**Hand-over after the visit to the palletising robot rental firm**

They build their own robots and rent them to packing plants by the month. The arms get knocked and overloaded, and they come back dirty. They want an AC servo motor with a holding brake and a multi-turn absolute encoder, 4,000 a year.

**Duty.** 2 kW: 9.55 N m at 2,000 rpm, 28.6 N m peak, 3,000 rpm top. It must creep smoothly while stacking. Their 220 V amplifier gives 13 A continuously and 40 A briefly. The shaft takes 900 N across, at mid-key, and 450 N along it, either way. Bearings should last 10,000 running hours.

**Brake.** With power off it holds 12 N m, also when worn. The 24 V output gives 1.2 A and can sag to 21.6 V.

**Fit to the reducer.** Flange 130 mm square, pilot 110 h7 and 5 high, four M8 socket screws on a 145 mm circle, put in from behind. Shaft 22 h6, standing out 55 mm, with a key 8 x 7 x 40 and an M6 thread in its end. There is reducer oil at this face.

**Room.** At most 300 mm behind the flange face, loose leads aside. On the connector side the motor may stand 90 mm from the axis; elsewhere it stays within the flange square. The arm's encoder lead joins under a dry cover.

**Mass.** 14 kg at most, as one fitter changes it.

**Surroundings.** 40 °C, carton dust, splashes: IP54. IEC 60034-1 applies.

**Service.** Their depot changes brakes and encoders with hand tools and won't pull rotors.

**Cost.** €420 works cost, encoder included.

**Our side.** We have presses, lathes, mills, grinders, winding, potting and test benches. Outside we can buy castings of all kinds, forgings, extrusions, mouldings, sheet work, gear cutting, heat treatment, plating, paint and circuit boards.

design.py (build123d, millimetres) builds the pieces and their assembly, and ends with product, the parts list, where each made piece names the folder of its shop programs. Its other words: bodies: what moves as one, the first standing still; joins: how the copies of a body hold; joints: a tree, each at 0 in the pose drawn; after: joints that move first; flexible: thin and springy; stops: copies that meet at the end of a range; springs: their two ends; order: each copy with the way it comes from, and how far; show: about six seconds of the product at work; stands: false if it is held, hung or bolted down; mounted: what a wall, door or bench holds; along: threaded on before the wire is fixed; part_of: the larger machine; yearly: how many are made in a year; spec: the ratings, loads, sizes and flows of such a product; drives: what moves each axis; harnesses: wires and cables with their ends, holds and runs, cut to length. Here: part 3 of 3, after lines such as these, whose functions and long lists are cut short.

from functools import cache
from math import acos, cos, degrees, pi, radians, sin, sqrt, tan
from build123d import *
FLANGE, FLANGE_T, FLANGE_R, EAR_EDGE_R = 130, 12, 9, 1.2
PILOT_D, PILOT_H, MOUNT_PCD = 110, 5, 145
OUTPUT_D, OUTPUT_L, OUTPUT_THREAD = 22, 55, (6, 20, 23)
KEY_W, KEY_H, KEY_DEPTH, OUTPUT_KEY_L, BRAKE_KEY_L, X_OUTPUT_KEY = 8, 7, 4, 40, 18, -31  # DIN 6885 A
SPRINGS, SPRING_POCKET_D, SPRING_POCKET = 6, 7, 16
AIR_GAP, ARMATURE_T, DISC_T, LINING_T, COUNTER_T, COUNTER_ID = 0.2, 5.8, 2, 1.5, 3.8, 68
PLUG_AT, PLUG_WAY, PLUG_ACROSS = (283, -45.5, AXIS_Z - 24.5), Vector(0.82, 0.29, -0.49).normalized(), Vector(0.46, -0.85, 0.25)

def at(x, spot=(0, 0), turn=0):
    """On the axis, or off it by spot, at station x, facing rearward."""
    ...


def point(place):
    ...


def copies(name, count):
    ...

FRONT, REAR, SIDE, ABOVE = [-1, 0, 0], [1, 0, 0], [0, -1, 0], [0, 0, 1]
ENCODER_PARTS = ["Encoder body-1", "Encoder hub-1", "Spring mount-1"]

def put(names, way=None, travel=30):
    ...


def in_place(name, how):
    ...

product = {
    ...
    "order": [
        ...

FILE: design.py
        {"group": "brake section", "steps": [
            put("Brake housing-1"),
            put("Bearing sleeve-1", FRONT, 70),  # shrunk in, then honed
            {"group": "brake", "steps": [
                put("Magnet body-1"),
                {"group": "wound bobbin", "steps": [put("Brake bobbin-1"), in_place("Brake coil-1", "wound")]},
                put("@wound bobbin", FRONT),
                in_place("Potting-1", "poured"),
                put(copies("Brake spacer", 3), FRONT),
                put(copies("Brake spring", SPRINGS), FRONT),
                put("Armature-1", FRONT),
                # once bonded, both linings are ground parallel, to 0.02 over the whole disc
                {"group": "friction disc", "steps": [put("Brake disc-1"), put("Brake lining-1", FRONT), put("Brake lining-2", REAR)]},
                put("@friction disc", FRONT),  # on a mandrel in the magnet body's bore, until the springs clamp it on centre
                put("Counterplate-1", FRONT),
                put(copies("Counterplate screw", 3), FRONT, 40)]},  # they take 5 of thread before the springs bear; the brake is then run in, and must hold 16 N m
            put("@brake", FRONT, 60),
            put(copies("Brake screw", 3), REAR),
            put("Brake O-ring-1", SIDE),
            put(["Brake receptacle-1", "Brake receptacle flange-1", *copies("Brake contact", 2)], SIDE),
            put(copies("Brake receptacle screw", 4), SIDE),
            put("Joint O-ring-1", FRONT),
            put("Joint O-ring-2", REAR)]},
        put("@brake section", REAR, 90),  # unpowered, over the rear bearing; the shaft is turned by hand until the teeth enter
        put(copies("Tie screw", 4), REAR, 90),
        put("Wave washer-1", REAR),
        put("Bearing cap-1", REAR),
        put(copies("Bearing cap screw", 2), REAR),
        put(ENCODER_PARTS, REAR),
        put("Hub screw-1", REAR, 40),  # the poles' angle is then measured and stored in the encoder
        put(copies("Mount screw", 4), REAR, 45),
        {"group": "cover", "steps": [
            put("Encoder cap-1"),
            put("Grommet-1", SIDE),
            put("Outlet block-1", SIDE),
            put(copies("Outlet screw", 4), SIDE),
            put("Encoder plug-1", list(PLUG_WAY)),
            in_place("Outlet seal-1", "poured"),  # from inside, round the etched wires: it seals between them and takes their pull
            {"group": "bracket", "steps": [put("Rear bracket-1"), put("Cap O-ring-1", REAR)]},
            put("@bracket", FRONT),
            put(copies("Cap screw", 4), FRONT)]},
        put("@cover", REAR, 50),
        put(copies("Bracket screw", 4), REAR, 65),
        put("Nameplate-1", ABOVE),
        put(["Warning label-1", "Serial label-1"], REAR, 70),
    ],
    "show": [
        {"move": {"brake": AIR_GAP}, "seconds": 0.4},
        {"move": {"shaft": 90}, "seconds": 0.7},
        {"move": {"shaft": 1080}, "seconds": 3},
        {"move": {"shaft": 720}, "seconds": 1.5},
        {"move": {"brake": 0}, "seconds": 0.4},
    ],
    "spec": {
        "grams": 11500,
        "size": [None, None, FLANGE],
        "volts": 220,
        "watts": 2000,
        "mates": [["Stator housing-1", f"PCD {MOUNT_PCD}"], ["Shaft-1", "M6"]],
        "loads": [{"on": "Shaft-1", "newtons": 900, "way": [0, 0, -1], "at": point(at(X_OUTPUT_KEY))},
                  {"on": "Shaft-1", "newtons": 450, "way": REAR, "at": point(at(-OUTPUT_L))},
                  {"joint": "shaft", "newton_metres": 28.6}],
    },
}
